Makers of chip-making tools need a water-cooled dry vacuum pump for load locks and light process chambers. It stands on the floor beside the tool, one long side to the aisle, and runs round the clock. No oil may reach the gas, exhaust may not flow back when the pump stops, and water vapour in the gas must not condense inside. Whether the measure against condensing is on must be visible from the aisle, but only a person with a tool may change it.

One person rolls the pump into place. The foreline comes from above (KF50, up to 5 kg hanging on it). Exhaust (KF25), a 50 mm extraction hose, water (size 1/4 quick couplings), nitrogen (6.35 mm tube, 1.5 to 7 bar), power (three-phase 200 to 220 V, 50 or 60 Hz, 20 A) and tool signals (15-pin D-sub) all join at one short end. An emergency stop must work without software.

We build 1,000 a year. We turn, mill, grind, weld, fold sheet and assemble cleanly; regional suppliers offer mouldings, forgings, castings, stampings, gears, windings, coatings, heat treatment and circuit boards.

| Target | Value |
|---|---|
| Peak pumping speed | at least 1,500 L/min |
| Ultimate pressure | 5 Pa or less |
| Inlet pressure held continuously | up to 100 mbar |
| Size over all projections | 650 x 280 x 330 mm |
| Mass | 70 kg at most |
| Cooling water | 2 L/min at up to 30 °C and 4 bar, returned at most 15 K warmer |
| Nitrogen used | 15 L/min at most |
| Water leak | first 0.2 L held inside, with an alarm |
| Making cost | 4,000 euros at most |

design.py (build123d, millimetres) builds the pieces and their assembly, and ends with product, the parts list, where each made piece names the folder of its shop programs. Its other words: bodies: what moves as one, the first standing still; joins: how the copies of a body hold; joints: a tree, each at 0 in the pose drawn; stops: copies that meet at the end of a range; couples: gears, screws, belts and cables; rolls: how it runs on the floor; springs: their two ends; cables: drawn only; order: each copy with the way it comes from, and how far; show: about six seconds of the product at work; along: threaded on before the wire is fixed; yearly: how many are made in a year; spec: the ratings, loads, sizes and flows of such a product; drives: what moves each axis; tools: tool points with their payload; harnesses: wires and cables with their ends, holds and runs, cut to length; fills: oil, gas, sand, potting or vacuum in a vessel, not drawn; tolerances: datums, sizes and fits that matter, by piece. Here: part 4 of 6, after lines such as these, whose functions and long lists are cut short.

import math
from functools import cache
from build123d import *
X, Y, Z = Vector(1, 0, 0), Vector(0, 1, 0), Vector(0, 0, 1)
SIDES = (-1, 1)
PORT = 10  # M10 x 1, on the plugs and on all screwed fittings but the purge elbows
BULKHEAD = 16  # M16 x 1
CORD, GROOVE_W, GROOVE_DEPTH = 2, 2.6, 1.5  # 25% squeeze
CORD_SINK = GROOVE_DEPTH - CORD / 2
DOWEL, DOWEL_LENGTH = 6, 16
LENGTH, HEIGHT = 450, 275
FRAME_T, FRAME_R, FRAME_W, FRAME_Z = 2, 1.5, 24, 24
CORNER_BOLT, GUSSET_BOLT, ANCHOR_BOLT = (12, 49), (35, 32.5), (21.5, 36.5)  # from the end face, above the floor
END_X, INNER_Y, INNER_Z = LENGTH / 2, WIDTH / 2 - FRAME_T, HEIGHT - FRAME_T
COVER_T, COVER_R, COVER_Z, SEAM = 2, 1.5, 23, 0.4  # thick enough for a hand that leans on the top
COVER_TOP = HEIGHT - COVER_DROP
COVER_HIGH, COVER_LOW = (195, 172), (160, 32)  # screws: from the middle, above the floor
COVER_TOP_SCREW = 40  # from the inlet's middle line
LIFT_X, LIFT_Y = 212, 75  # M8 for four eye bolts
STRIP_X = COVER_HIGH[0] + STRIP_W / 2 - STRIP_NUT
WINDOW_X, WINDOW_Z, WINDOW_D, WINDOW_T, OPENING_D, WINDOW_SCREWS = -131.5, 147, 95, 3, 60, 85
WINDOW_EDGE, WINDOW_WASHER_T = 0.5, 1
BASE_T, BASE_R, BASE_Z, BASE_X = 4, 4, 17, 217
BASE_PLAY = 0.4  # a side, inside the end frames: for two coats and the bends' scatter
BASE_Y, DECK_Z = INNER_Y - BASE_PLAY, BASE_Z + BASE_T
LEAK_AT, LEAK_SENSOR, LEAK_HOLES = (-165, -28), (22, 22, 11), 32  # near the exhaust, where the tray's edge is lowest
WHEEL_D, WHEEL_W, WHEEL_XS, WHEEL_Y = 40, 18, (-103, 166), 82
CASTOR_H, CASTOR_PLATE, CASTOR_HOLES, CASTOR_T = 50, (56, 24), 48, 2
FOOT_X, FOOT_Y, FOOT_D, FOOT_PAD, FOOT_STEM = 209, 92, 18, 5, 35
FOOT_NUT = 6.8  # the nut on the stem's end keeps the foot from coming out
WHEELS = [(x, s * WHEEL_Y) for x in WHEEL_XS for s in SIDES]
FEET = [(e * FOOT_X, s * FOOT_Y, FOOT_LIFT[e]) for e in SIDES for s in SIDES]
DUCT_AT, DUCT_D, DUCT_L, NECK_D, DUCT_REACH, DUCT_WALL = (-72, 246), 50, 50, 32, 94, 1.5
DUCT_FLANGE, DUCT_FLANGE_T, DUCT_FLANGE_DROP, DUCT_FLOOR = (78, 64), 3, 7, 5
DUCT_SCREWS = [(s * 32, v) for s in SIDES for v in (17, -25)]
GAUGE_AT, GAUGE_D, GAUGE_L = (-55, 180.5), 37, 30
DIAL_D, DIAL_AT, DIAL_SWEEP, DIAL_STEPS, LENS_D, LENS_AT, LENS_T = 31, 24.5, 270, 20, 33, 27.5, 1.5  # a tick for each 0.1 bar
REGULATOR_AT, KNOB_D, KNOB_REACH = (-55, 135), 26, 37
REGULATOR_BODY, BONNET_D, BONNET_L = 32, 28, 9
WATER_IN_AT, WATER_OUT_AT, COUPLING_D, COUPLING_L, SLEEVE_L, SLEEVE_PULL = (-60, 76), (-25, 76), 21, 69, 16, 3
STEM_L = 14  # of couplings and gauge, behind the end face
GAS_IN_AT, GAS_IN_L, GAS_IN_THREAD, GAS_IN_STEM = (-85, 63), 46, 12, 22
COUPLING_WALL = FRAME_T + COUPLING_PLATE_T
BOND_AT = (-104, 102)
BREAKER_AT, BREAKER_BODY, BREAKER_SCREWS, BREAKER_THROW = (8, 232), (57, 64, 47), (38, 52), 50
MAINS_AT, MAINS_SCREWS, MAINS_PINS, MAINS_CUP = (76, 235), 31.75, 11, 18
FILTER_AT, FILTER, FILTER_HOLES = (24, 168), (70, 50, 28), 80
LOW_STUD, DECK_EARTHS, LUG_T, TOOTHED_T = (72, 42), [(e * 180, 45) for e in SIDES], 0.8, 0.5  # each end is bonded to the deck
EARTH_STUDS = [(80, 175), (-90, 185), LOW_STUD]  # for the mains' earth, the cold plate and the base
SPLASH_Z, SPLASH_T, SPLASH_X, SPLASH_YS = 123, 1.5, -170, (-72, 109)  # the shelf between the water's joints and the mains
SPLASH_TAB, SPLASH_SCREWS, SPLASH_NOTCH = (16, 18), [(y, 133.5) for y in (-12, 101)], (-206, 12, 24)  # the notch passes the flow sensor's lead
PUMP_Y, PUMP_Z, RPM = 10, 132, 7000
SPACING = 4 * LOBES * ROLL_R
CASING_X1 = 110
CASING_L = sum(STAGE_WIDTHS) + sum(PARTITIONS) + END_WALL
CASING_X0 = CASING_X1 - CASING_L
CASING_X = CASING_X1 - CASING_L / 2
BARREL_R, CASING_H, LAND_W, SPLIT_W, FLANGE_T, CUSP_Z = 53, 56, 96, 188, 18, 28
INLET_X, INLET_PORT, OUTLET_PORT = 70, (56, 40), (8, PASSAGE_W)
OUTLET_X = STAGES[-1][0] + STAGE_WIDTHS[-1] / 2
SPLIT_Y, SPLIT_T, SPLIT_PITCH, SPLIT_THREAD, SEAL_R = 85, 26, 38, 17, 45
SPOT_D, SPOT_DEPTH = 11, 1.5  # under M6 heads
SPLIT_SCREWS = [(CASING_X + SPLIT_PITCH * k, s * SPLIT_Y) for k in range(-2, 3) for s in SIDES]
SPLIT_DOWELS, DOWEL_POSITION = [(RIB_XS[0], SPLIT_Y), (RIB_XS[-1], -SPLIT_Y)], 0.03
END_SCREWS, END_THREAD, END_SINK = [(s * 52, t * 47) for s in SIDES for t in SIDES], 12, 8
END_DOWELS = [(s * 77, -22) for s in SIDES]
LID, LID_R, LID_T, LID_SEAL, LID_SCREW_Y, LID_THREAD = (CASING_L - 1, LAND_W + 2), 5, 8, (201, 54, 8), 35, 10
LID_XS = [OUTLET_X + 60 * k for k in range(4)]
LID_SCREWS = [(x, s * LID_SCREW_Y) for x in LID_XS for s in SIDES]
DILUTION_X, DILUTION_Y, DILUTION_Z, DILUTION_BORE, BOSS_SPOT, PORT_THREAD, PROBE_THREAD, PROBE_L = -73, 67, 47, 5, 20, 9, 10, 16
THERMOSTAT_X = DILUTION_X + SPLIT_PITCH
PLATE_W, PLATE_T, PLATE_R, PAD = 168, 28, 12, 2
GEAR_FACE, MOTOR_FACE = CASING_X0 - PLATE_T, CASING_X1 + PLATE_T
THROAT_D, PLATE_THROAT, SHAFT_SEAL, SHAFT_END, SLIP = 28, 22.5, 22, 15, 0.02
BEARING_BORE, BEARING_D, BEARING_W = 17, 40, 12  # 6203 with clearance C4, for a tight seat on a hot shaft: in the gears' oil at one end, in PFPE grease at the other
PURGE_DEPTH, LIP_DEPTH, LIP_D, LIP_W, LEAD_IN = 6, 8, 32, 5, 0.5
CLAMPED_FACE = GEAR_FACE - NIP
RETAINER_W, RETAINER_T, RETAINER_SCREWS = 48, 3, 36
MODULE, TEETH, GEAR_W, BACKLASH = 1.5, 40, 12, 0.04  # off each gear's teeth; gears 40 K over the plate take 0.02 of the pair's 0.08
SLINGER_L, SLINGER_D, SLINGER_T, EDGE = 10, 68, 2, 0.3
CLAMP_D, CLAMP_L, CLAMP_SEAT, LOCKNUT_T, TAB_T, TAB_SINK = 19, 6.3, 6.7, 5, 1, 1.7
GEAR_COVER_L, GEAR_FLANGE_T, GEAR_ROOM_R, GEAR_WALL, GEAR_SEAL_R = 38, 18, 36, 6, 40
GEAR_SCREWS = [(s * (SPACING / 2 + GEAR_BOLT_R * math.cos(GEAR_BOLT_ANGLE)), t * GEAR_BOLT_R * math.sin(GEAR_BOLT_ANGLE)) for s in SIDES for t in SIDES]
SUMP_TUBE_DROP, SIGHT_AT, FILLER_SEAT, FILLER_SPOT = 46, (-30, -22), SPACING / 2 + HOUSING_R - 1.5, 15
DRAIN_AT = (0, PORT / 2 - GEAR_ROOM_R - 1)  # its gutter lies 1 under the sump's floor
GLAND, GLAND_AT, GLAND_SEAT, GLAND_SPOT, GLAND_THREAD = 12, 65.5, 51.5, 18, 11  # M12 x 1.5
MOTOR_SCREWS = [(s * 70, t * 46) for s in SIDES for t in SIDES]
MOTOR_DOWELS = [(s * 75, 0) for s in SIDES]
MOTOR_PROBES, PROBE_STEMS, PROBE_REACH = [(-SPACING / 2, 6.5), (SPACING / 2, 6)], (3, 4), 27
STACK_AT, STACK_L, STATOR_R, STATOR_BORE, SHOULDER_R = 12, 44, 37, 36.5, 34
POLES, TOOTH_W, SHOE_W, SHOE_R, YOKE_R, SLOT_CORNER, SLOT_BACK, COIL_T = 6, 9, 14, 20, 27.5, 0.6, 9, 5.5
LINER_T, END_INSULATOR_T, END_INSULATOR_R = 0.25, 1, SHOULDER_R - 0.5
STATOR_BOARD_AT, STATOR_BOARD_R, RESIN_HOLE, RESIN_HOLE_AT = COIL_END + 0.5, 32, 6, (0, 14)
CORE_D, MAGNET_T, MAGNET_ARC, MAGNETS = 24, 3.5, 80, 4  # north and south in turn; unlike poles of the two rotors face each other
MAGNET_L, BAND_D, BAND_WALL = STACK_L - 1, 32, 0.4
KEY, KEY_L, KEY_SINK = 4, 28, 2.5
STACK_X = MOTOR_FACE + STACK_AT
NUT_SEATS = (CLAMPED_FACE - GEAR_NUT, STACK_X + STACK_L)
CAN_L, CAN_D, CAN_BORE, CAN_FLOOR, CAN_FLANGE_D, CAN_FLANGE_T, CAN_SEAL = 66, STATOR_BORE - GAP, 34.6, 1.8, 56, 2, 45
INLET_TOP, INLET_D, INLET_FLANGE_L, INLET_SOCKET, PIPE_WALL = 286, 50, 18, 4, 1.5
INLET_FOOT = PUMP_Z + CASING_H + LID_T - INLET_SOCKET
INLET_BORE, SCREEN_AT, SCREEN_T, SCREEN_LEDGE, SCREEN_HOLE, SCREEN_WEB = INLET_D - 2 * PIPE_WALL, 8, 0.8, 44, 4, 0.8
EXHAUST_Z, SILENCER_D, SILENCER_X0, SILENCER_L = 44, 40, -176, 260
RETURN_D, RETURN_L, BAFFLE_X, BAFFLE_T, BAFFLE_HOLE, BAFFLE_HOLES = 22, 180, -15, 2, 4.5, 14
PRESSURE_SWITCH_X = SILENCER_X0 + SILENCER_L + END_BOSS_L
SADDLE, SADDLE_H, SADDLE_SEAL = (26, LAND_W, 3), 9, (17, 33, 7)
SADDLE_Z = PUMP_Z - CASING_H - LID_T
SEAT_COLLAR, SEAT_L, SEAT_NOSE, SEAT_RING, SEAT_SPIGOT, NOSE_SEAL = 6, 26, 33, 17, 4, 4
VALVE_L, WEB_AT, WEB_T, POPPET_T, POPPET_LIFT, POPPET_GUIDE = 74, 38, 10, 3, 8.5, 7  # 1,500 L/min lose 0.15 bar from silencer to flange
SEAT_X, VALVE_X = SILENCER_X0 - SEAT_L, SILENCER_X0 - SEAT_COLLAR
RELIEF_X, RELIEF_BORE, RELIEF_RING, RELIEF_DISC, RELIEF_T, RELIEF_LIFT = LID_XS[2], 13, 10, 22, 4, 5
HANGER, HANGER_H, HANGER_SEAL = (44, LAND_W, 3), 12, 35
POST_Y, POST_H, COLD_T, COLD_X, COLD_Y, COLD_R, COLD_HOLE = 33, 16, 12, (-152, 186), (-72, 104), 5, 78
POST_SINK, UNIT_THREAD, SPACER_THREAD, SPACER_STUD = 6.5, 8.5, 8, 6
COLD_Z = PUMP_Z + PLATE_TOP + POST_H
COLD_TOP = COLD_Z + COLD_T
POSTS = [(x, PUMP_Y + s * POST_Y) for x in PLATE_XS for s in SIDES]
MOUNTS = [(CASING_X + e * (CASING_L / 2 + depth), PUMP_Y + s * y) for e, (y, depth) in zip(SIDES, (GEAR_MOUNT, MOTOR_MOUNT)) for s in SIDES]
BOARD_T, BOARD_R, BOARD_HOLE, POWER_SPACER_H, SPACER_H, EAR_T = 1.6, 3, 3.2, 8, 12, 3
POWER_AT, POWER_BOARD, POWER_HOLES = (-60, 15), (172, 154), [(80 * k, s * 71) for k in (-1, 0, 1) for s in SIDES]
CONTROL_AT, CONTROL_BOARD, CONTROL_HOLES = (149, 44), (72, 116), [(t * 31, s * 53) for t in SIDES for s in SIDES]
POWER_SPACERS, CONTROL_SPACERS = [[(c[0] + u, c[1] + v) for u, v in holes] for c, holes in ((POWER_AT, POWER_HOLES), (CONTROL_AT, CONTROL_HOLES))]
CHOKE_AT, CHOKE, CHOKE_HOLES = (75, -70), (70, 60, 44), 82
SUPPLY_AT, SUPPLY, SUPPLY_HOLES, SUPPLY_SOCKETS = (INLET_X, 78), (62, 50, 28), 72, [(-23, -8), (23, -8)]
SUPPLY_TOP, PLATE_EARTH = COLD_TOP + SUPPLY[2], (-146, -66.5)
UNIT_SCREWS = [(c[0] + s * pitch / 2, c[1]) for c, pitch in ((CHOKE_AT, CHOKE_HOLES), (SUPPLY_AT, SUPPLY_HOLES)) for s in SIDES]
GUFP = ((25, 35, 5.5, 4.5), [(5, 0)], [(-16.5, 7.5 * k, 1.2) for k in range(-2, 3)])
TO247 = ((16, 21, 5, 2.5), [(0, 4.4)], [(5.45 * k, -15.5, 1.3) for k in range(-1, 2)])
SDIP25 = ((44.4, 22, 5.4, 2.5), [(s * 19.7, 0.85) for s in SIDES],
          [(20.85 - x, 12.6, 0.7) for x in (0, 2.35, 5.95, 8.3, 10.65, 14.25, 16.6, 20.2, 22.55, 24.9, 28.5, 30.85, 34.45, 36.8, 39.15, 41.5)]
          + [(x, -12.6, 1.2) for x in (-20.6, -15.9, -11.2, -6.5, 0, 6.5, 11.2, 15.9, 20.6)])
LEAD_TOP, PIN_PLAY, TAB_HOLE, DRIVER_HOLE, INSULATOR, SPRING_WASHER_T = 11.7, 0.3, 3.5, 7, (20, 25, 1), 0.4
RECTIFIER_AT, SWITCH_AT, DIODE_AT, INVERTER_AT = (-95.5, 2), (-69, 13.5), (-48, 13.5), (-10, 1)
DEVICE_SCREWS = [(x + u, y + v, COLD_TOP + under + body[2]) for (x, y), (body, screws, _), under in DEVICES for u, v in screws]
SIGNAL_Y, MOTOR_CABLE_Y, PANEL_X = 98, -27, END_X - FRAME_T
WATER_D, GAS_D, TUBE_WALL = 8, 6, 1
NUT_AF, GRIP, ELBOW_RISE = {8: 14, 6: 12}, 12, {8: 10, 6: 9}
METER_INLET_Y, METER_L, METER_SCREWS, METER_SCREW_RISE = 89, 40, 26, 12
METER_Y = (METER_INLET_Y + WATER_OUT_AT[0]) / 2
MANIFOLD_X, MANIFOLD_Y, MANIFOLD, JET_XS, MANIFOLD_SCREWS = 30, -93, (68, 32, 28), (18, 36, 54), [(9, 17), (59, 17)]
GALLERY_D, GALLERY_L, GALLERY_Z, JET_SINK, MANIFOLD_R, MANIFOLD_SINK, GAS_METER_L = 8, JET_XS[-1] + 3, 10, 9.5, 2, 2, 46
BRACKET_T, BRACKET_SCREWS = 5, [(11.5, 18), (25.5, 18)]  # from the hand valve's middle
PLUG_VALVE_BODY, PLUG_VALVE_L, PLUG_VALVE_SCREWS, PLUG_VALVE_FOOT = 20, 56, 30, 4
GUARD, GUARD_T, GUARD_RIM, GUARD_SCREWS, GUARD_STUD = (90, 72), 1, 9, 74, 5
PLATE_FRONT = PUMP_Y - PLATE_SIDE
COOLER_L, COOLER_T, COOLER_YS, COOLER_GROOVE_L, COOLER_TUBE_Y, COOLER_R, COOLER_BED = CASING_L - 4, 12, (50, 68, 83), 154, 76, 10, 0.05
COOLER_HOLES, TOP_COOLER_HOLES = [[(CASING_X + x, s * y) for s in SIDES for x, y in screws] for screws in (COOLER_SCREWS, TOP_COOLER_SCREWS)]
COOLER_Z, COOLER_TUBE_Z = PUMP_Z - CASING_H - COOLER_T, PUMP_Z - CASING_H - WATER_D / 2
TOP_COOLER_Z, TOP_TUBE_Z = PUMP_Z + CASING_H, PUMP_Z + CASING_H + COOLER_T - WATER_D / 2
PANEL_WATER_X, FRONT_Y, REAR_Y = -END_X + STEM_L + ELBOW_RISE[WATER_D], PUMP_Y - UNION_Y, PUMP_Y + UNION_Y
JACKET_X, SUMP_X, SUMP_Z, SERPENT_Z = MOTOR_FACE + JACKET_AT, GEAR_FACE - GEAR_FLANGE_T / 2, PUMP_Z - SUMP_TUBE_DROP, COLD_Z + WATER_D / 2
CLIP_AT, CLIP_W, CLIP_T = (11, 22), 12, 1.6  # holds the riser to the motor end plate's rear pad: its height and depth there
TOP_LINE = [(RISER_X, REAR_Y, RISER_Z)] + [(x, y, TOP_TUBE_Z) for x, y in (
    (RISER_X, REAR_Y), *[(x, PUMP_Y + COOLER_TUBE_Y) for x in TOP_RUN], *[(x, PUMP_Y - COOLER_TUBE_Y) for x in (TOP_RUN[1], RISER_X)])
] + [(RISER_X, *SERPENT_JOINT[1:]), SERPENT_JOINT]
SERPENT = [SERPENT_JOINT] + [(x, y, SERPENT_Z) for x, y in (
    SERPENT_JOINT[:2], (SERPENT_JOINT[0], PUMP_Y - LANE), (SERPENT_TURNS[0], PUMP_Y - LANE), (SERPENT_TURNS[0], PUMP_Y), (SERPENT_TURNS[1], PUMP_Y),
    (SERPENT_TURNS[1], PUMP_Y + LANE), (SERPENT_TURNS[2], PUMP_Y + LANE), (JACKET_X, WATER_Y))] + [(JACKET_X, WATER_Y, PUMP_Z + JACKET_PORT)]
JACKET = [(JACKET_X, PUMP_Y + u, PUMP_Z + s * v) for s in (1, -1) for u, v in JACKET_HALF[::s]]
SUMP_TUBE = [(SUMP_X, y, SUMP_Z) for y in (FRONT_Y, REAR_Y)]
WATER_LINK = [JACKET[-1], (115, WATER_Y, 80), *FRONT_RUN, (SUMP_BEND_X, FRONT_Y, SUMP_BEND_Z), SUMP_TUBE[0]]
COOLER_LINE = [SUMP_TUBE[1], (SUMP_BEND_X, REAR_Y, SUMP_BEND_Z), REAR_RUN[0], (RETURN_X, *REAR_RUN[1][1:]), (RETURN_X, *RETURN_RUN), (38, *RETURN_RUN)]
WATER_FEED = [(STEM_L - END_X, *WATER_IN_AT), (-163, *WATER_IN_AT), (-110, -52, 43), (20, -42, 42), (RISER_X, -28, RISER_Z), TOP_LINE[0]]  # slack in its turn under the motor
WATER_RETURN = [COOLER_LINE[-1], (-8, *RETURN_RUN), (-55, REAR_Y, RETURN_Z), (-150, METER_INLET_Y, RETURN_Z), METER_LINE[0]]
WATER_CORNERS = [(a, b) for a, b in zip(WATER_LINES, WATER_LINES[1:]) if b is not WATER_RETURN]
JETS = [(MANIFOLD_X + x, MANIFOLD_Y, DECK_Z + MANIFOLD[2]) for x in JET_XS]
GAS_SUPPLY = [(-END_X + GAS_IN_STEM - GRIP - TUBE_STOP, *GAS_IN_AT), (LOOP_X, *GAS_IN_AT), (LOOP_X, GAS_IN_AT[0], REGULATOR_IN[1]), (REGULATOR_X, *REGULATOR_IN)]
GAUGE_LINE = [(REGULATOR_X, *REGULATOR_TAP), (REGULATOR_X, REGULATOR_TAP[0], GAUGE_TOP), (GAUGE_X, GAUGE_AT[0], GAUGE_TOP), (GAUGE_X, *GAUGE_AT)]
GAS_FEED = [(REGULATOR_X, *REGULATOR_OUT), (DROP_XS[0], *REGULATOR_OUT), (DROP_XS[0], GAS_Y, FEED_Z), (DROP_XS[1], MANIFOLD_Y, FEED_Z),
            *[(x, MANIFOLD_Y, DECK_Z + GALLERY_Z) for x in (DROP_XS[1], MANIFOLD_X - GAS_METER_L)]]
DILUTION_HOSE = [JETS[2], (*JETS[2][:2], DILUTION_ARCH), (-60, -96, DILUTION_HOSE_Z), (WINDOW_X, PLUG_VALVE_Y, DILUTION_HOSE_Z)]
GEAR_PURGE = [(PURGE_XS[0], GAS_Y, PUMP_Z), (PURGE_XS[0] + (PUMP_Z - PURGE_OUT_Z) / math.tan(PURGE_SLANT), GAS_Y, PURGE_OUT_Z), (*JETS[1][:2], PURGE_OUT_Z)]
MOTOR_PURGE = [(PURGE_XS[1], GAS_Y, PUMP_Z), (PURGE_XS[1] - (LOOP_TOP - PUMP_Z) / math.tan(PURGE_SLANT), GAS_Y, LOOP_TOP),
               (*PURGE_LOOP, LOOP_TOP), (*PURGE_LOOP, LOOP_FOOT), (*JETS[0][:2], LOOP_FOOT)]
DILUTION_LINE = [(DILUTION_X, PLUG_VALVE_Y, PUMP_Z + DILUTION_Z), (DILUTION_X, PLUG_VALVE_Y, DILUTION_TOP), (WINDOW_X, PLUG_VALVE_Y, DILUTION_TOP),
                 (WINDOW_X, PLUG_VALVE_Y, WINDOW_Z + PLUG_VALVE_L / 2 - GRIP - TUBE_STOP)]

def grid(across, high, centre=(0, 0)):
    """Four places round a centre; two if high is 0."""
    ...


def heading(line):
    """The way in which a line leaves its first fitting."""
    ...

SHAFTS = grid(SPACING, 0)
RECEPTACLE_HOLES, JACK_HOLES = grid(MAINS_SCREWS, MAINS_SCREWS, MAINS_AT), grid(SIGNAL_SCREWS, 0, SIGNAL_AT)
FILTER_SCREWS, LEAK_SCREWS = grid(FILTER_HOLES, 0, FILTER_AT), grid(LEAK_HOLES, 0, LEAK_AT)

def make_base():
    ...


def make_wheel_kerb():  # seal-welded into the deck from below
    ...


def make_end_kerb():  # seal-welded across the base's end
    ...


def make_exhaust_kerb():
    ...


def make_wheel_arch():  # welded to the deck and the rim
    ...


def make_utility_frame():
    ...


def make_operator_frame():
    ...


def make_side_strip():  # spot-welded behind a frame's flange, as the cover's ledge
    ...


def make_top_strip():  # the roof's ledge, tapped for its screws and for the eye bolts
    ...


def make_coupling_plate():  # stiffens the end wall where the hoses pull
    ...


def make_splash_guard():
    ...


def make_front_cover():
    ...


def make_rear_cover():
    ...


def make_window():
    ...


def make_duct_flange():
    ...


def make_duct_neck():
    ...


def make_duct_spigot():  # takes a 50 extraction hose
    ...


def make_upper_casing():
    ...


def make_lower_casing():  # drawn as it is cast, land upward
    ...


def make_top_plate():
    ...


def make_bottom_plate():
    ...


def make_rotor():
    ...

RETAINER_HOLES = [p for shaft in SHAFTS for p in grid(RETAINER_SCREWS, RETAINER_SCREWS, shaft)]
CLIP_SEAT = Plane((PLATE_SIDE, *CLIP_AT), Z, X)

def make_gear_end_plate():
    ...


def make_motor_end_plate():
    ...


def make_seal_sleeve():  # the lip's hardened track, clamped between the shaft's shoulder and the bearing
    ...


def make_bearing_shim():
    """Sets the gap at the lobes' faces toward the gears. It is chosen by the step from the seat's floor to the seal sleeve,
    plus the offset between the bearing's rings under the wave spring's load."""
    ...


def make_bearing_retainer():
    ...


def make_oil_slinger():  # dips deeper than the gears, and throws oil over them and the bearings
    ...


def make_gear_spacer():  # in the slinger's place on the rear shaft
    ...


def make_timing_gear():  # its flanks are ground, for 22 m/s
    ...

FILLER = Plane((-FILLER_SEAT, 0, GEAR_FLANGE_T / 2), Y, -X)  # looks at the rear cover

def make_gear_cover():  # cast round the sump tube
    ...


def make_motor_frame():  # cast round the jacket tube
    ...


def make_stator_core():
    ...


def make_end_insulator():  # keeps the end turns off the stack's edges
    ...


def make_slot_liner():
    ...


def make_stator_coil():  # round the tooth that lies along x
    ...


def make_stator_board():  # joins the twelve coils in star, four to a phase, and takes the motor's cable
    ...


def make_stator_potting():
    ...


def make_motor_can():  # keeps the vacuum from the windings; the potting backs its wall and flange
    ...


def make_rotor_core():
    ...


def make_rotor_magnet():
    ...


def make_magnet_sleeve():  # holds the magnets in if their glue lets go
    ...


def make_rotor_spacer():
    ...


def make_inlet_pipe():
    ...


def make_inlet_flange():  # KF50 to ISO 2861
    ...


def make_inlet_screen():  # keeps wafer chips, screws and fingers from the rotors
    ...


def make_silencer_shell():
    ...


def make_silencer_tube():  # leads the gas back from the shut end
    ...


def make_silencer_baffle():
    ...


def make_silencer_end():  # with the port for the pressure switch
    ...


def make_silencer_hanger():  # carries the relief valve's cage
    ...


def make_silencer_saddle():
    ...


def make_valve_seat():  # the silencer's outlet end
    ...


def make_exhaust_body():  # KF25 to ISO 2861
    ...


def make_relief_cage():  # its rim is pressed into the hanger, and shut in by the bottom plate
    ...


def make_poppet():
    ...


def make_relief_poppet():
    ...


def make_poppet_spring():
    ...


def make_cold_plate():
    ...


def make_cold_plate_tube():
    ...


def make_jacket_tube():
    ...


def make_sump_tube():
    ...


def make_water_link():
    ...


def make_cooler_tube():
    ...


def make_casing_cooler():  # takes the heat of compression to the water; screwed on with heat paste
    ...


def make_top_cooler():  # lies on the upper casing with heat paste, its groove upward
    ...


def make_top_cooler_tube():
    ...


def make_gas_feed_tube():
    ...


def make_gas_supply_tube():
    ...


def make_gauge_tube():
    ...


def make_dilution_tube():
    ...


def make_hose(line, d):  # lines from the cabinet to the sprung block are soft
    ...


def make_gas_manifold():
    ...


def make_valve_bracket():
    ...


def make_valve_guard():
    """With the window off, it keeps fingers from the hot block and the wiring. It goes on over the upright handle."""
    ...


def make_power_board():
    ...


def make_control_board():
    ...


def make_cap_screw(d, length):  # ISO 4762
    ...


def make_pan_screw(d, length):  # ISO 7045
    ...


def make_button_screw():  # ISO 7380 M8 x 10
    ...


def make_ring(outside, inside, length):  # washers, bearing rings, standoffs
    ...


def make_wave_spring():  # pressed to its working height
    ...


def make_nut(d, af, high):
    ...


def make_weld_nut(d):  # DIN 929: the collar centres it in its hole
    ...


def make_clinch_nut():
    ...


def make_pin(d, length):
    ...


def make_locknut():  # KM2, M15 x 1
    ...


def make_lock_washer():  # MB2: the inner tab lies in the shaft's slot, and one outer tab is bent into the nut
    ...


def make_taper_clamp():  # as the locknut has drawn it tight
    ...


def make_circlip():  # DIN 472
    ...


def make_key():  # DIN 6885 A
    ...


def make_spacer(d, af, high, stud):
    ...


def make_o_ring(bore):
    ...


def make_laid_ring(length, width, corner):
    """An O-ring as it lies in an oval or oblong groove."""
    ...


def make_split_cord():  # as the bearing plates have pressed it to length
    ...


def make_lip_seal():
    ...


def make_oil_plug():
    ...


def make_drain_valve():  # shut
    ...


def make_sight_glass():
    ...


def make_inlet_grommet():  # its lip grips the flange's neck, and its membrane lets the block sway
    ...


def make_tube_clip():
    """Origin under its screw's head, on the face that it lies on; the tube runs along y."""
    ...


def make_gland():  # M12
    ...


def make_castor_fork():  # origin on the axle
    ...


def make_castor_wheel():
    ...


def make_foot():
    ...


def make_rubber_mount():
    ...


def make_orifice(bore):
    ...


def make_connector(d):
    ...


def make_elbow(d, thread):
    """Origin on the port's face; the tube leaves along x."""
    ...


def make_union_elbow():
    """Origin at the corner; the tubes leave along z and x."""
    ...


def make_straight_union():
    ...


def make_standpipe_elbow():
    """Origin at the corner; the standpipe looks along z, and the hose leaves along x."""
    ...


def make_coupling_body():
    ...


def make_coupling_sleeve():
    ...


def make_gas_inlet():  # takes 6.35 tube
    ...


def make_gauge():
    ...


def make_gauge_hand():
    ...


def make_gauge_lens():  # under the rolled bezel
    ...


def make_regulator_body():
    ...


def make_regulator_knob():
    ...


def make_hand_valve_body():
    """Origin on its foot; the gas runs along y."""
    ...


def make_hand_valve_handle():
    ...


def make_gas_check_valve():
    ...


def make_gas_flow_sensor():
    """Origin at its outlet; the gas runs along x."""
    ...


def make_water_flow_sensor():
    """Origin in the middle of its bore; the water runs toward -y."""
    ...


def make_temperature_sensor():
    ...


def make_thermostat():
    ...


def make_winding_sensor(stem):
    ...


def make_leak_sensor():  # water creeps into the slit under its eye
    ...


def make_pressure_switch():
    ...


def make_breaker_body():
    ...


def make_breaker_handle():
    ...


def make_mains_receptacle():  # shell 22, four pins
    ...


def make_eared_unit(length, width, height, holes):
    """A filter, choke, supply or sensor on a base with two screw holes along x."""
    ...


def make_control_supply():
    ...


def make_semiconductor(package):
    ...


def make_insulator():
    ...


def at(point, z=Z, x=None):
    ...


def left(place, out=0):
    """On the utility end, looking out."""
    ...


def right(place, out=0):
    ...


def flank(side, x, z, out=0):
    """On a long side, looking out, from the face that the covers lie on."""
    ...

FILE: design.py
def axial(x, way=1, place=(0, 0)):
    """On the block, looking along the shafts; place is (y, z) from the block's middle line."""
    return at((x, PUMP_Y + place[0], PUMP_Z + place[1]), X * way)


def on_shafts(x, way=1):
    return [axial(x, way, shaft) for shaft in SHAFTS]


def on_bracket(out=0, place=(0, 0)):
    """Behind the window, looking out from the valve bracket's face; place is from the hand valve's middle."""
    return at((WINDOW_X + place[0], PLATE_FRONT - BRACKET_T - out, WINDOW_Z + place[1]), -Y)


def screwed_elbow(line, way):
    """An elbow at a line's start, standing on a port that looks that way."""
    return at(Vector(line[0]) - way * ELBOW_RISE[GAS_D], way, heading(line))


def exhaust(x, way=-1):
    return at((x, PUMP_Y, EXHAUST_Z), X * way)


def relief(down=0):
    """On the relief valve's axis, looking down from its seat."""
    return at((RELIEF_X, PUMP_Y, SADDLE_Z - down), -Z)


FLIP = Rot(180, 0, 0)
BLOCK = Pos(0, PUMP_Y, PUMP_Z)
CORNERS = [(e, s) for e in SIDES for s in SIDES]
FRAME_BOLTS = [(s, e * (END_X - u), z) for e, (u, z) in ((-1, CORNER_BOLT), (-1, GUSSET_BOLT), (1, CORNER_BOLT), (1, ANCHOR_BOLT)) for s in SIDES]
MOTOR_PROBE_SEATS = [Vector(MOTOR_FACE + GLAND_AT - v, PUMP_Y + u, PUMP_Z + GLAND_SEAT) for u, v in MOTOR_PROBES]
FILTER_STUDS = [left(p) * FLIP for p in FILTER_SCREWS]
WINDOW_ZS = [WINDOW_Z + s * WINDOW_SCREWS / 2 for s in SIDES]
GAS_ELBOWS = [(GAS_SUPPLY[::-1], -Z), (GAUGE_LINE, Y), (GAS_FEED, -Y), (DILUTION_LINE, -Y), (GAUGE_LINE[::-1], X), (MOTOR_PURGE[::-1], Z), (GEAR_PURGE[::-1], Z)]
DUCT_HOLES = [(DUCT_AT[0] + u, DUCT_AT[1] + v) for u, v in DUCT_SCREWS]
STUD_HEADS = [face * FLIP for face in (*map(left, EARTH_STUDS), right(LOW_STUD))]

# Where the toothed washers lie: on each earth lug, and on frames and covers, whose paint they bite through
STUD_LUGS = [stud * Pos(0, 0, FRAME_T + LUG_T) for stud in STUD_HEADS]
PLATE_LUG, DECK_LUGS = Pos(*PLATE_EARTH, COLD_TOP + LUG_T), [Pos(x, y, DECK_Z + LUG_T) for x, y in DECK_EARTHS]
TOP_SEATS = [Pos(e * x, PUMP_Y + s * COVER_TOP_SCREW, z) for x, z in ((LIFT_X, HEIGHT), (COVER_HIGH[0], COVER_TOP)) for e, s in CORNERS]
COVER_SEATS = [flank(s, e * x, z, COVER_T) for s in SIDES for x, z in (COVER_LOW, COVER_HIGH) for e in SIDES]
REAR_SEATS, SPLASH_SEATS = COVER_SEATS[-2:], [left(p) for p in SPLASH_SCREWS]

if __name__ == "__main__":
    rotor, gear, magnet, can = make_rotor(), make_timing_gear(), make_rotor_magnet(), make_motor_can()
    sleeve, cooler, top_cooler = make_seal_sleeve(), make_casing_cooler(), make_top_cooler()
    assembly = Compound(children=[
        Location() * make_base(),  # Base
        *[Pos(x, y, BASE_Z) * make_wheel_kerb() for x, y in WHEELS],  # Wheel kerb
        at((-BASE_X, 0, BASE_Z), -X) * make_exhaust_kerb(),  # Exhaust kerb
        at((BASE_X, 0, BASE_Z), X) * make_end_kerb(),  # End kerb
        *[Pos(x, y, DECK_Z) * Rot(0, 0, 0 if y > 0 else 180) * make_wheel_arch() for x, y in WHEELS],  # Wheel arch
        *[Pos(x, y, DECK_Z) * Rot(0, 0, 30) * make_weld_nut(8) for x, y, _ in FEET],  # Weld nut
        *[flank(*bolt, -BASE_PLAY - BASE_T) * FLIP * make_weld_nut(6) for bolt in FRAME_BOLTS],  # Rim nut
        *[Pos(x, y, WHEEL_D / 2) * make_castor_fork() for x, y in WHEELS],  # Castor fork
        *[at((x, y, WHEEL_D / 2), Y) * make_castor_wheel() for x, y in WHEELS],  # Castor wheel
        *[at((x, y, CASTOR_H - CASTOR_T), -Z) * make_cap_screw(4, 6) for wheel in WHEELS for x, y in grid(CASTOR_HOLES, 0, wheel)],  # Castor screw
        *[Pos(*foot) * make_foot() for foot in FEET],  # Levelling foot
        *[Pos(x, y, lift + FOOT_PAD + FOOT_STEM - FOOT_NUT) * make_nut(8, 13, FOOT_NUT) for x, y, lift in FEET],  # Foot nut
        *[Pos(x, y, DECK_Z) * make_rubber_mount() for x, y in MOUNTS],  # Rubber mount
        *[at((x, y, BASE_Z), -Z) * make_cap_screw(6, 10) for x, y in MOUNTS],  # Mount screw
        Pos(-END_X, 0, 0) * make_utility_frame(),  # Utility frame
        Pos(END_X, 0, 0) * make_operator_frame(),  # Operator frame
        *[at((e * STRIP_X, s * INNER_Y, COVER_HIGH[1]), Y * -s, X * -e) * make_side_strip() for e, s in CORNERS],  # Side strip
        *[at((e * STRIP_X, PUMP_Y, INNER_Z), -Z, X * -e) * make_top_strip() for e in SIDES],  # Top strip
        *[flank(s, e * COVER_HIGH[0], COVER_HIGH[1], -FRAME_T) * FLIP * make_clinch_nut() for e, s in CORNERS],  # Side nut
        Pos(-PANEL_X, 0, 0) * make_coupling_plate(),  # Coupling plate
        *[Pos(e * LIFT_X, PUMP_Y + s * LIFT_Y, HEIGHT) * make_button_screw() for e, s in CORNERS],  # Blanking screw
        *[flank(*bolt, FRAME_T) * make_ring(12, 6.4, 1.6) for bolt in FRAME_BOLTS[:-2]],  # Frame washer
        *[flank(*bolt, FRAME_T) * make_ring(18, 6.4, 1.6) for bolt in FRAME_BOLTS[-2:]],  # Wide washer
        *[flank(*bolt, FRAME_T + 1.6) * make_cap_screw(6, 16) for bolt in FRAME_BOLTS],  # Frame screw
        Location() * make_front_cover(),  # Front cover
        Location() * make_rear_cover(),  # Rear cover
        Pos(INLET_X, PUMP_Y, COVER_TOP) * make_inlet_grommet(),  # Inlet grommet
        *[seat * make_pan_screw(4, 8) for seat in COVER_SEATS[:-2] + [seat * Pos(0, 0, TOOTHED_T) for seat in REAR_SEATS]],  # Cover screw
        *[seat * Pos(0, 0, TOOTHED_T) * make_pan_screw(4, 8) for seat in TOP_SEATS],  # Top screw
        flank(-1, WINDOW_X, WINDOW_Z, COVER_T) * make_window(),  # Window
        *[flank(-1, WINDOW_X, z) * FLIP * make_clinch_nut() for z in WINDOW_ZS],  # Window nut
        *[flank(-1, WINDOW_X, z, COVER_T + WINDOW_T) * make_ring(12, 4.3, WINDOW_WASHER_T) for z in WINDOW_ZS],  # Window washer
        *[flank(-1, WINDOW_X, z, COVER_T + WINDOW_T + WINDOW_WASHER_T) * make_pan_screw(4, 8) for z in WINDOW_ZS],  # Window screw
        left(DUCT_AT) * make_duct_flange(),  # Duct flange
        left(DUCT_AT, DUCT_FLANGE_T) * make_duct_neck(),  # Duct neck
        left(DUCT_AT, DUCT_REACH - DUCT_L) * make_duct_spigot(),  # Duct spigot
        *[left(p, -FRAME_T) * FLIP * make_clinch_nut() for p in (*DUCT_HOLES, BOND_AT)],  # Panel nut
        *[left(p, DUCT_FLANGE_T) * make_pan_screw(4, 8) for p in DUCT_HOLES],  # Duct screw
        left(BOND_AT) * make_ring(9, 4.3, 0.8),  # Bonding washer
        left(BOND_AT, 0.8) * make_cap_screw(4, 8),  # Bonding screw
        Pos(0, 0, SPLASH_Z) * make_splash_guard(),  # Splash guard
        *[left(p, -FRAME_T - SPLASH_T) * FLIP * make_clinch_nut() for p in SPLASH_SCREWS],  # Splash guard nut
        *[seat * Pos(0, 0, TOOTHED_T) * make_pan_screw(4, 8) for seat in SPLASH_SEATS],  # Splash guard screw

        BLOCK * FLIP * make_lower_casing(),  # Lower casing
        BLOCK * make_upper_casing(),  # Upper casing
        *[BLOCK * Pos(0, y, 0) * rotor for y, _ in SHAFTS],  # Rotor
        *[BLOCK * Pos(CASING_X0, s * (SPACING / 2 + SEAL_R), -CORD_SINK) * make_split_cord() for s in SIDES],  # Split seal
        *[BLOCK * Pos(x, y, -DOWEL_LENGTH / 2) * make_pin(DOWEL, DOWEL_LENGTH) for x, y in SPLIT_DOWELS],  # Split dowel
        *[BLOCK * Pos(x, y, SPLIT_T - SPOT_DEPTH) * make_cap_screw(6, 40) for x, y in SPLIT_SCREWS],  # Casing screw
        BLOCK * Pos(0, 0, CASING_H) * make_top_plate(),  # Top plate
        BLOCK * Pos(0, 0, -CASING_H - LID_T) * make_bottom_plate(),  # Bottom plate
        *[BLOCK * Pos(CASING_X, 0, s * (CASING_H - CORD_SINK)) * make_laid_ring(*LID_SEAL) for s in SIDES],  # Plate seal
        *[BLOCK * Pos(x, y, CASING_H + LID_T) * make_cap_screw(5, 16) for x, y in LID_SCREWS],  # Top plate screw
        *[at((x, PUMP_Y + y, SADDLE_Z), -Z) * make_cap_screw(5, 16) for x, y in LID_SCREWS if x in LID_XS[1::2]],  # Bottom plate screw
        axial(CASING_X0, -1) * make_gear_end_plate(),  # Gear end plate
        axial(CASING_X1) * make_motor_end_plate(),  # Motor end plate
        *[axial(CASING_X + e * (CASING_L / 2 + CORD_SINK)) * make_laid_ring(SPACING + 2 * SEAL_R, 2 * SEAL_R, SEAL_R) for e in SIDES],  # End seal
        *[axial(x - DOWEL_LENGTH / 2, 1, p) * make_pin(DOWEL, DOWEL_LENGTH) for x in (CASING_X0, CASING_X1) for p in END_DOWELS],  # End dowel
        *[axial(CASING_X + e * (CASING_L / 2 + PLATE_T - END_SINK), e, p) * make_cap_screw(6, 30) for e in SIDES for p in END_SCREWS],  # End plate screw
        *[place * make_lip_seal() for e in SIDES for place in on_shafts(CASING_X + e * (CASING_L / 2 + LIP_DEPTH), e)],  # Lip seal
        *[place * sleeve for x, e in zip((CLAMPED_FACE, MOTOR_FACE), SIDES) for place in on_shafts(x - e * BEARING_W, -e)],  # Seal sleeve
        *[place * make_ring(BEARING_D, 24.9, BEARING_W) for place in on_shafts(CLAMPED_FACE)],  # Bearing outer
        *[place * make_ring(24.4, BEARING_BORE, BEARING_W) for place in on_shafts(CLAMPED_FACE)],  # Bearing inner
        *[place * make_ring(BEARING_D, 24.9, BEARING_W) for place in on_shafts(MOTOR_FACE - BEARING_W)],  # Greased bearing outer
        *[place * make_ring(24.4, BEARING_BORE, BEARING_W) for place in on_shafts(MOTOR_FACE - BEARING_W)],  # Greased bearing inner
        *[place * make_bearing_shim() for place in on_shafts(CLAMPED_FACE + BEARING_W)],  # Bearing shim
        *[place * make_wave_spring() for place in on_shafts(MOTOR_FACE - BEARING_W, -1)],  # Wave spring
        *[place * make_bearing_retainer() for place in on_shafts(CLAMPED_FACE, -1)],  # Bearing retainer
        *[axial(CLAMPED_FACE - RETAINER_T, -1, p) * make_pan_screw(4, 10) for p in RETAINER_HOLES],  # Retainer screw
        axial(CLAMPED_FACE, -1, SHAFTS[0]) * make_oil_slinger(),  # Oil slinger
        axial(CLAMPED_FACE, -1, SHAFTS[1]) * make_gear_spacer(),  # Gear spacer
        *[place * Rot(0, 0, k * 180 / TEETH) * gear for k, place in enumerate(on_shafts(CLAMPED_FACE - SLINGER_L, -1))],  # Timing gear
        *[place * make_taper_clamp() for place in on_shafts(NUT_SEATS[0])],  # Taper clamp
        *[place * make_lock_washer() for x, e in zip(NUT_SEATS, SIDES) for place in on_shafts(x, e)],  # Lock washer
        *[place * make_locknut() for x, e in zip(NUT_SEATS, SIDES) for place in on_shafts(x + e * TAB_T, e)],  # Locknut
        axial(GEAR_FACE, -1) * make_gear_cover(),  # Gear cover
        axial(GEAR_FACE + CORD_SINK) * make_laid_ring(SPACING + 2 * GEAR_SEAL_R, 2 * GEAR_SEAL_R, GEAR_SEAL_R),  # Gear cover seal
        *[axial(GEAR_FACE - GEAR_FLANGE_T, -1, p) * make_cap_screw(6, 30) for p in GEAR_SCREWS],  # Gear cover screw
        axial(GEAR_FACE - GEAR_COVER_L, -1) * Pos(*SIGHT_AT) * make_sight_glass(),  # Sight glass
        axial(GEAR_FACE, -1) * FILLER.location * make_oil_plug(),  # Oil plug
        axial(GEAR_FACE - GEAR_COVER_L, -1, DRAIN_AT) * make_drain_valve(),  # Oil drain

        *[axial(MOTOR_FACE - DOWEL_LENGTH / 2, 1, p) * make_pin(DOWEL, DOWEL_LENGTH) for p in MOTOR_DOWELS],  # Motor dowel
        axial(MOTOR_FACE) * make_motor_frame(),  # Motor frame
        axial(STACK_X) * make_stator_core(),  # Stator core
        *[axial(STACK_X + x) * make_end_insulator() for x in (-END_INSULATOR_T, STACK_L)],  # End insulator
        *[place * Rot(0, 0, k * 360 / POLES) * make_slot_liner() for place in on_shafts(STACK_X + STACK_L / 2) for k in range(POLES)],  # Slot liner
        *[place * Rot(0, 0, k * 360 / POLES) * make_stator_coil() for place in on_shafts(STACK_X + STACK_L / 2) for k in range(POLES)],  # Stator coil
        axial(MOTOR_FACE + STATOR_BOARD_AT) * make_stator_board(),  # Stator board
        axial(MOTOR_FACE) * make_stator_potting(),  # Stator potting
        *[place * can for place in on_shafts(MOTOR_FACE)],  # Motor can
        *[place * make_o_ring(CAN_SEAL) for place in on_shafts(MOTOR_FACE - CORD_SINK)],  # Can seal
        *[place * make_rotor_spacer() for place in on_shafts(MOTOR_FACE)],  # Rotor spacer
        *[BLOCK * Pos(STACK_X + STACK_L / 2, y, SHAFT_END / 2 - KEY_SINK) * make_key() for y, _ in SHAFTS],  # Rotor key
        *[place * make_rotor_core() for place in on_shafts(STACK_X)],  # Rotor core
        *[place * Rot(0, 0, k * 360 / MAGNETS - MAGNET_ARC / 2) * magnet for place in on_shafts(STACK_X + STACK_L / 2) for k in range(MAGNETS)],  # Rotor magnet
        *[place * make_magnet_sleeve() for place in on_shafts(STACK_X + (STACK_L - MAGNET_L) / 2)],  # Magnet sleeve
        *[axial(JACKET_X - SPOT_DEPTH, 1, p) * make_cap_screw(6, 50) for p in MOTOR_SCREWS],  # Motor screw
        BLOCK * Pos(MOTOR_FACE + GLAND_AT, 0, GLAND_SEAT) * make_gland(),  # Motor gland
        Pos(MOTOR_PROBE_SEATS[0]) * make_winding_sensor(PROBE_STEMS[0]),  # Motor temperature sensor
        Pos(MOTOR_PROBE_SEATS[1]) * make_winding_sensor(PROBE_STEMS[1]),  # Winding thermostat

        Pos(INLET_X, PUMP_Y, INLET_FOOT) * make_inlet_pipe(),  # Inlet pipe
        Pos(INLET_X, PUMP_Y, INLET_TOP - INLET_FLANGE_L) * make_inlet_flange(),  # Inlet flange
        Pos(INLET_X, PUMP_Y, INLET_TOP - INLET_FLANGE_L + SCREEN_AT) * make_inlet_screen(),  # Inlet screen
        Pos(INLET_X, PUMP_Y, INLET_TOP - INLET_FLANGE_L + SCREEN_AT + SCREEN_T) * make_circlip(),  # Screen circlip
        Pos(SILENCER_X0, PUMP_Y, EXHAUST_Z) * make_silencer_shell(),  # Silencer shell
        exhaust(SILENCER_X0, 1) * make_silencer_tube(),  # Silencer tube
        exhaust(BAFFLE_X, 1) * make_silencer_baffle(),  # Silencer baffle
        exhaust(SILENCER_X0 + SILENCER_L, 1) * make_silencer_end(),  # Silencer end
        exhaust(PRESSURE_SWITCH_X, 1) * make_pressure_switch(),  # Exhaust pressure switch
        Pos(OUTLET_X, PUMP_Y, SADDLE_Z - SADDLE_H) * make_silencer_saddle(),  # Silencer saddle
        relief(HANGER_H) * FLIP * make_silencer_hanger(),  # Silencer hanger
        Pos(OUTLET_X, PUMP_Y, SADDLE_Z - CORD_SINK) * make_laid_ring(*SADDLE_SEAL),  # Saddle seal
        *[at((x, PUMP_Y + y, SADDLE_Z - SADDLE_H), -Z) * make_cap_screw(5, 25) for x, y in LID_SCREWS if x in LID_XS[::2]],  # Silencer screw
        relief(CORD_SINK) * make_o_ring(HANGER_SEAL),  # Hanger seal
        relief() * make_relief_cage(),  # Relief cage
        relief() * make_relief_poppet(),  # Relief poppet
        relief(-CORD / 2) * make_o_ring(RELIEF_RING),  # Relief ring
        exhaust(SILENCER_X0) * make_valve_seat(),  # Valve seat
        exhaust(SEAT_X + CORD / 2) * make_o_ring(SEAT_RING),  # Seat ring
        exhaust(SEAT_X + NOSE_SEAL) * make_o_ring(SEAT_NOSE - 2 * GROOVE_DEPTH),  # Exhaust seal
        exhaust(SEAT_X) * make_poppet(),  # Poppet
        *[place * make_poppet_spring() for place in (exhaust(SEAT_X - POPPET_T), relief(RELIEF_T))],  # Poppet spring
        exhaust(VALVE_X) * make_exhaust_body(),  # Exhaust body

        *[Pos(x, y, COLD_Z - POST_H) * make_spacer(6, 10, POST_H, 9) for x, y in POSTS],  # Cold plate post
        Pos(0, 0, COLD_Z) * make_cold_plate(),  # Cold plate
        *[Pos(x, y, COLD_TOP - POST_SINK) * make_cap_screw(6, 16) for x, y in POSTS],  # Cold plate screw
        Pos(SERPENT[0]) * make_cold_plate_tube(),  # Cold plate tube
        Pos(JACKET[0]) * make_jacket_tube(),  # Jacket tube
        Pos(WATER_LINK[0]) * make_water_link(),  # Water link
        Pos(SUMP_TUBE[0]) * make_sump_tube(),  # Sump tube
        Pos(COOLER_LINE[0]) * make_cooler_tube(),  # Cooler tube
        *[Pos(CASING_X, PUMP_Y, COOLER_Z) * Rot(0, 0, turn) * cooler for turn in (180, 0)],  # Casing cooler
        *[at((x, PUMP_Y + y, COOLER_Z), -Z) * make_cap_screw(5, 20) for x, y in COOLER_HOLES],  # Cooler screw
        Pos(TOP_LINE[0]) * make_top_cooler_tube(),  # Top cooler tube
        *[Pos(CASING_X, PUMP_Y, TOP_COOLER_Z) * Rot(0, 0, turn) * top_cooler for turn in (180, 0)],  # Top cooler
        *[Pos(x, PUMP_Y + y, TOP_COOLER_Z + COOLER_T) * make_cap_screw(5, 20) for x, y in TOP_COOLER_HOLES],  # Top cooler screw
        axial(CASING_X1) * CLIP_SEAT.location * make_tube_clip(),  # Tube clip
        axial(CASING_X1) * CLIP_SEAT.offset(CLIP_T).location * make_cap_screw(4, 8),  # Clip screw
        Pos(WATER_FEED[0]) * make_hose(WATER_FEED, WATER_D),  # Water feed hose
        Pos(WATER_RETURN[0]) * make_hose(WATER_RETURN, WATER_D),  # Water return hose
        *[at(b[0], heading(a[::-1]), heading(b)) * make_union_elbow() for a, b in WATER_CORNERS],  # Water union
        at(WATER_RETURN[0], X) * make_straight_union(),  # Straight union
        at(WATER_FEED[0], X) * make_connector(WATER_D),  # Water connector
        at((-END_X + STEM_L, *WATER_OUT_AT), X) * make_elbow(WATER_D, PORT),  # Water elbow
        Pos(PANEL_WATER_X, METER_Y, WATER_OUT_AT[1]) * make_water_flow_sensor(),  # Water flow sensor
        *[left(p) * make_pan_screw(3, 8) for p in grid(METER_SCREWS, 0, (METER_Y, WATER_OUT_AT[1] + METER_SCREW_RISE))],  # Sensor screw
        *[left(p) * make_coupling_body() for p in (WATER_IN_AT, WATER_OUT_AT)],  # Water coupling
        *[left(p) * make_coupling_sleeve() for p in (WATER_IN_AT, WATER_OUT_AT)],  # Coupling sleeve
        *[left(p, -wall) * FLIP * make_nut(BULKHEAD, 19, 5) for p, wall in ((WATER_IN_AT, COUPLING_WALL), (WATER_OUT_AT, COUPLING_WALL), (GAUGE_AT, FRAME_T))],  # Bulkhead nut

        left(GAS_IN_AT) * Rot(0, 0, 30) * make_gas_inlet(),  # Nitrogen inlet
        left(GAS_IN_AT, -COUPLING_WALL) * FLIP * make_nut(GAS_IN_THREAD, 18, 6),  # Inlet nut
        left(GAUGE_AT) * make_gauge(),  # Nitrogen gauge
        left(GAUGE_AT, DIAL_AT) * Rot(0, 0, DIAL_SWEEP / 2) * make_gauge_hand(),  # Gauge hand
        left(GAUGE_AT, LENS_AT) * make_gauge_lens(),  # Gauge lens
        left(REGULATOR_AT) * make_regulator_body(),  # Regulator body
        left(REGULATOR_AT) * make_regulator_knob(),  # Regulator knob
        left(REGULATOR_AT) * Rot(0, 0, 30) * make_nut(BONNET_D, 32, 6),  # Regulator nut
        *[screwed_elbow(line, way) * make_elbow(GAS_D, PORT) for line, way in GAS_ELBOWS],  # Gas elbow
        at(DILUTION_HOSE[-1], Z, heading(DILUTION_HOSE[::-1])) * make_standpipe_elbow(),  # Standpipe elbow
        *[screwed_elbow(line, -Y) * make_elbow(GAS_D, 5) for line in (GEAR_PURGE, MOTOR_PURGE)],  # Purge elbow
        *[at(line[0], heading(line)) * make_connector(GAS_D) for line in (DILUTION_HOSE, GAS_FEED[::-1])],  # Gas connector
        Pos(GAS_SUPPLY[0]) * make_gas_supply_tube(),  # Gas supply tube
        Pos(GAUGE_LINE[0]) * make_gauge_tube(),  # Gauge tube

        Pos(DILUTION_LINE[0]) * make_dilution_tube(),  # Dilution tube
        Pos(GAS_FEED[0]) * make_gas_feed_tube(),  # Gas feed tube
        Pos(DILUTION_HOSE[0]) * make_hose(DILUTION_HOSE, GAS_D),  # Dilution hose
        Pos(GEAR_PURGE[0]) * make_hose(GEAR_PURGE, GAS_D),  # Gear purge hose
        Pos(MOTOR_PURGE[0]) * make_hose(MOTOR_PURGE, GAS_D),  # Motor purge hose
        Pos(MANIFOLD_X, MANIFOLD_Y, DECK_Z) * make_gas_manifold(),  # Gas manifold
        Pos(JETS[2]) * Pos(0, 0, -JET_SINK) * make_orifice(0.6),  # Dilution orifice
        Pos(JETS[1]) * Pos(0, 0, -JET_SINK) * make_orifice(0.4),  # Purge orifice
        Pos(JETS[0]) * Pos(0, 0, -JET_SINK) * make_orifice(2),  # Purge restrictor
        *[Pos(MANIFOLD_X + u, MANIFOLD_Y + v, DECK_Z + MANIFOLD[2] - MANIFOLD_SINK) * make_cap_screw(4, 30) for u, v in MANIFOLD_SCREWS],  # Manifold screw
        Pos(MANIFOLD_X, MANIFOLD_Y, DECK_Z + GALLERY_Z) * make_gas_flow_sensor(),  # Gas flow sensor
        on_bracket(-BRACKET_T) * make_valve_bracket(),  # Valve bracket
        *[on_bracket(0, p) * make_cap_screw(4, 10) for p in BRACKET_SCREWS],  # Bracket screw
        on_bracket() * make_hand_valve_body(),  # Hand valve body
        on_bracket() * make_hand_valve_handle(),  # Hand valve handle
        *[on_bracket(PLUG_VALVE_FOOT, p) * make_cap_screw(4, 8) for p in grid(PLUG_VALVE_SCREWS, 0)],  # Hand valve screw
        *[on_bracket(0, p) * make_spacer(4, 7, PLUG_VALVE_BODY, GUARD_STUD) for p in grid(GUARD_SCREWS, 0)],  # Guard spacer
        on_bracket(PLUG_VALVE_BODY) * make_valve_guard(),  # Valve guard
        *[on_bracket(PLUG_VALVE_BODY + GUARD_T, p) * make_pan_screw(4, 8) for p in grid(GUARD_SCREWS, 0)],  # Guard screw
        BLOCK * at((DILUTION_X, -DILUTION_Y, DILUTION_Z), -Y) * make_gas_check_valve(),  # Gas check valve
        Pos(JETS[1]) * Rot(0, 0, 30) * make_gas_check_valve(),  # Purge check valve

        BLOCK * at((DILUTION_X, DILUTION_Y, DILUTION_Z), Y) * make_temperature_sensor(),  # Temperature sensor
        BLOCK * at((THERMOSTAT_X, DILUTION_Y, DILUTION_Z), Y) * make_thermostat(),  # Casing thermostat
        Pos(*LEAK_AT, DECK_Z) * make_leak_sensor(),  # Leak sensor
        *[Pos(x, y, DECK_Z + EAR_T) * make_cap_screw(4, 8) for x, y in LEAK_SCREWS],  # Leak sensor screw
        Pos(*RECTIFIER_AT, COLD_TOP) * make_semiconductor(GUFP),  # Rectifier
        *[Pos(*place, COLD_TOP) * make_insulator() for place in (SWITCH_AT, DIODE_AT)],  # Insulator
        Pos(*SWITCH_AT, COLD_TOP + INSULATOR[2]) * make_semiconductor(TO247),  # Converter transistor
        Pos(*DIODE_AT, COLD_TOP + INSULATOR[2]) * make_semiconductor(TO247),  # Converter diode
        Pos(*INVERTER_AT, COLD_TOP) * make_semiconductor(SDIP25),  # Inverter
        *[Pos(screw) * make_ring(6, 3.2, SPRING_WASHER_T) for screw in DEVICE_SCREWS],  # Spring washer
        *[Pos(screw) * Pos(0, 0, SPRING_WASHER_T) * make_pan_screw(3, 12) for screw in DEVICE_SCREWS],  # Semiconductor screw
        Pos(*CHOKE_AT, COLD_TOP) * make_eared_unit(*CHOKE, CHOKE_HOLES),  # Choke
        Pos(*SUPPLY_AT, COLD_TOP) * make_control_supply(),  # Control supply
        *[Pos(x, y, COLD_TOP + EAR_T) * make_cap_screw(4, 10) for x, y in UNIT_SCREWS],  # Unit screw
        *[Pos(x, y, COLD_TOP) * make_spacer(3, 5.5, POWER_SPACER_H, SPACER_STUD) for x, y in POWER_SPACERS],  # Power board spacer
        *[Pos(x, y, COLD_TOP) * make_spacer(3, 5.5, SPACER_H, SPACER_STUD) for x, y in CONTROL_SPACERS],  # Board spacer
        Pos(*POWER_AT, COLD_TOP + POWER_SPACER_H) * make_power_board(),  # Power board
        Pos(*CONTROL_AT, COLD_TOP + SPACER_H) * make_control_board(),  # Control board
        *[Pos(x, y, COLD_TOP + POWER_SPACER_H + BOARD_T) * make_pan_screw(3, 6) for x, y in POWER_SPACERS],  # Power board screw
        *[Pos(x, y, COLD_TOP + SPACER_H + BOARD_T) * make_pan_screw(3, 8) for x, y in CONTROL_SPACERS],  # Board screw
        left(BREAKER_AT) * make_breaker_body(),  # Breaker body
        left(BREAKER_AT) * Rot(BREAKER_THROW / 2, 0, 0) * make_breaker_handle(),  # Breaker handle
        *[left(p) * make_pan_screw(3, 8) for p in grid(*BREAKER_SCREWS, BREAKER_AT)],  # Breaker screw
        left(FILTER_AT, -FRAME_T) * FLIP * make_eared_unit(*FILTER, FILTER_HOLES),  # Mains filter
        *[stud * make_pin(4, 10) for stud in FILTER_STUDS],  # Filter stud
        *[stud * Pos(0, 0, FRAME_T + EAR_T) * Rot(0, 0, 30) * make_nut(4, 7, 3.2) for stud in FILTER_STUDS],  # Filter nut
        left(MAINS_AT) * make_mains_receptacle(),  # Mains receptacle
        *[left(p, EAR_T) * make_pan_screw(3, 8) for p in RECEPTACLE_HOLES],  # Receptacle screw
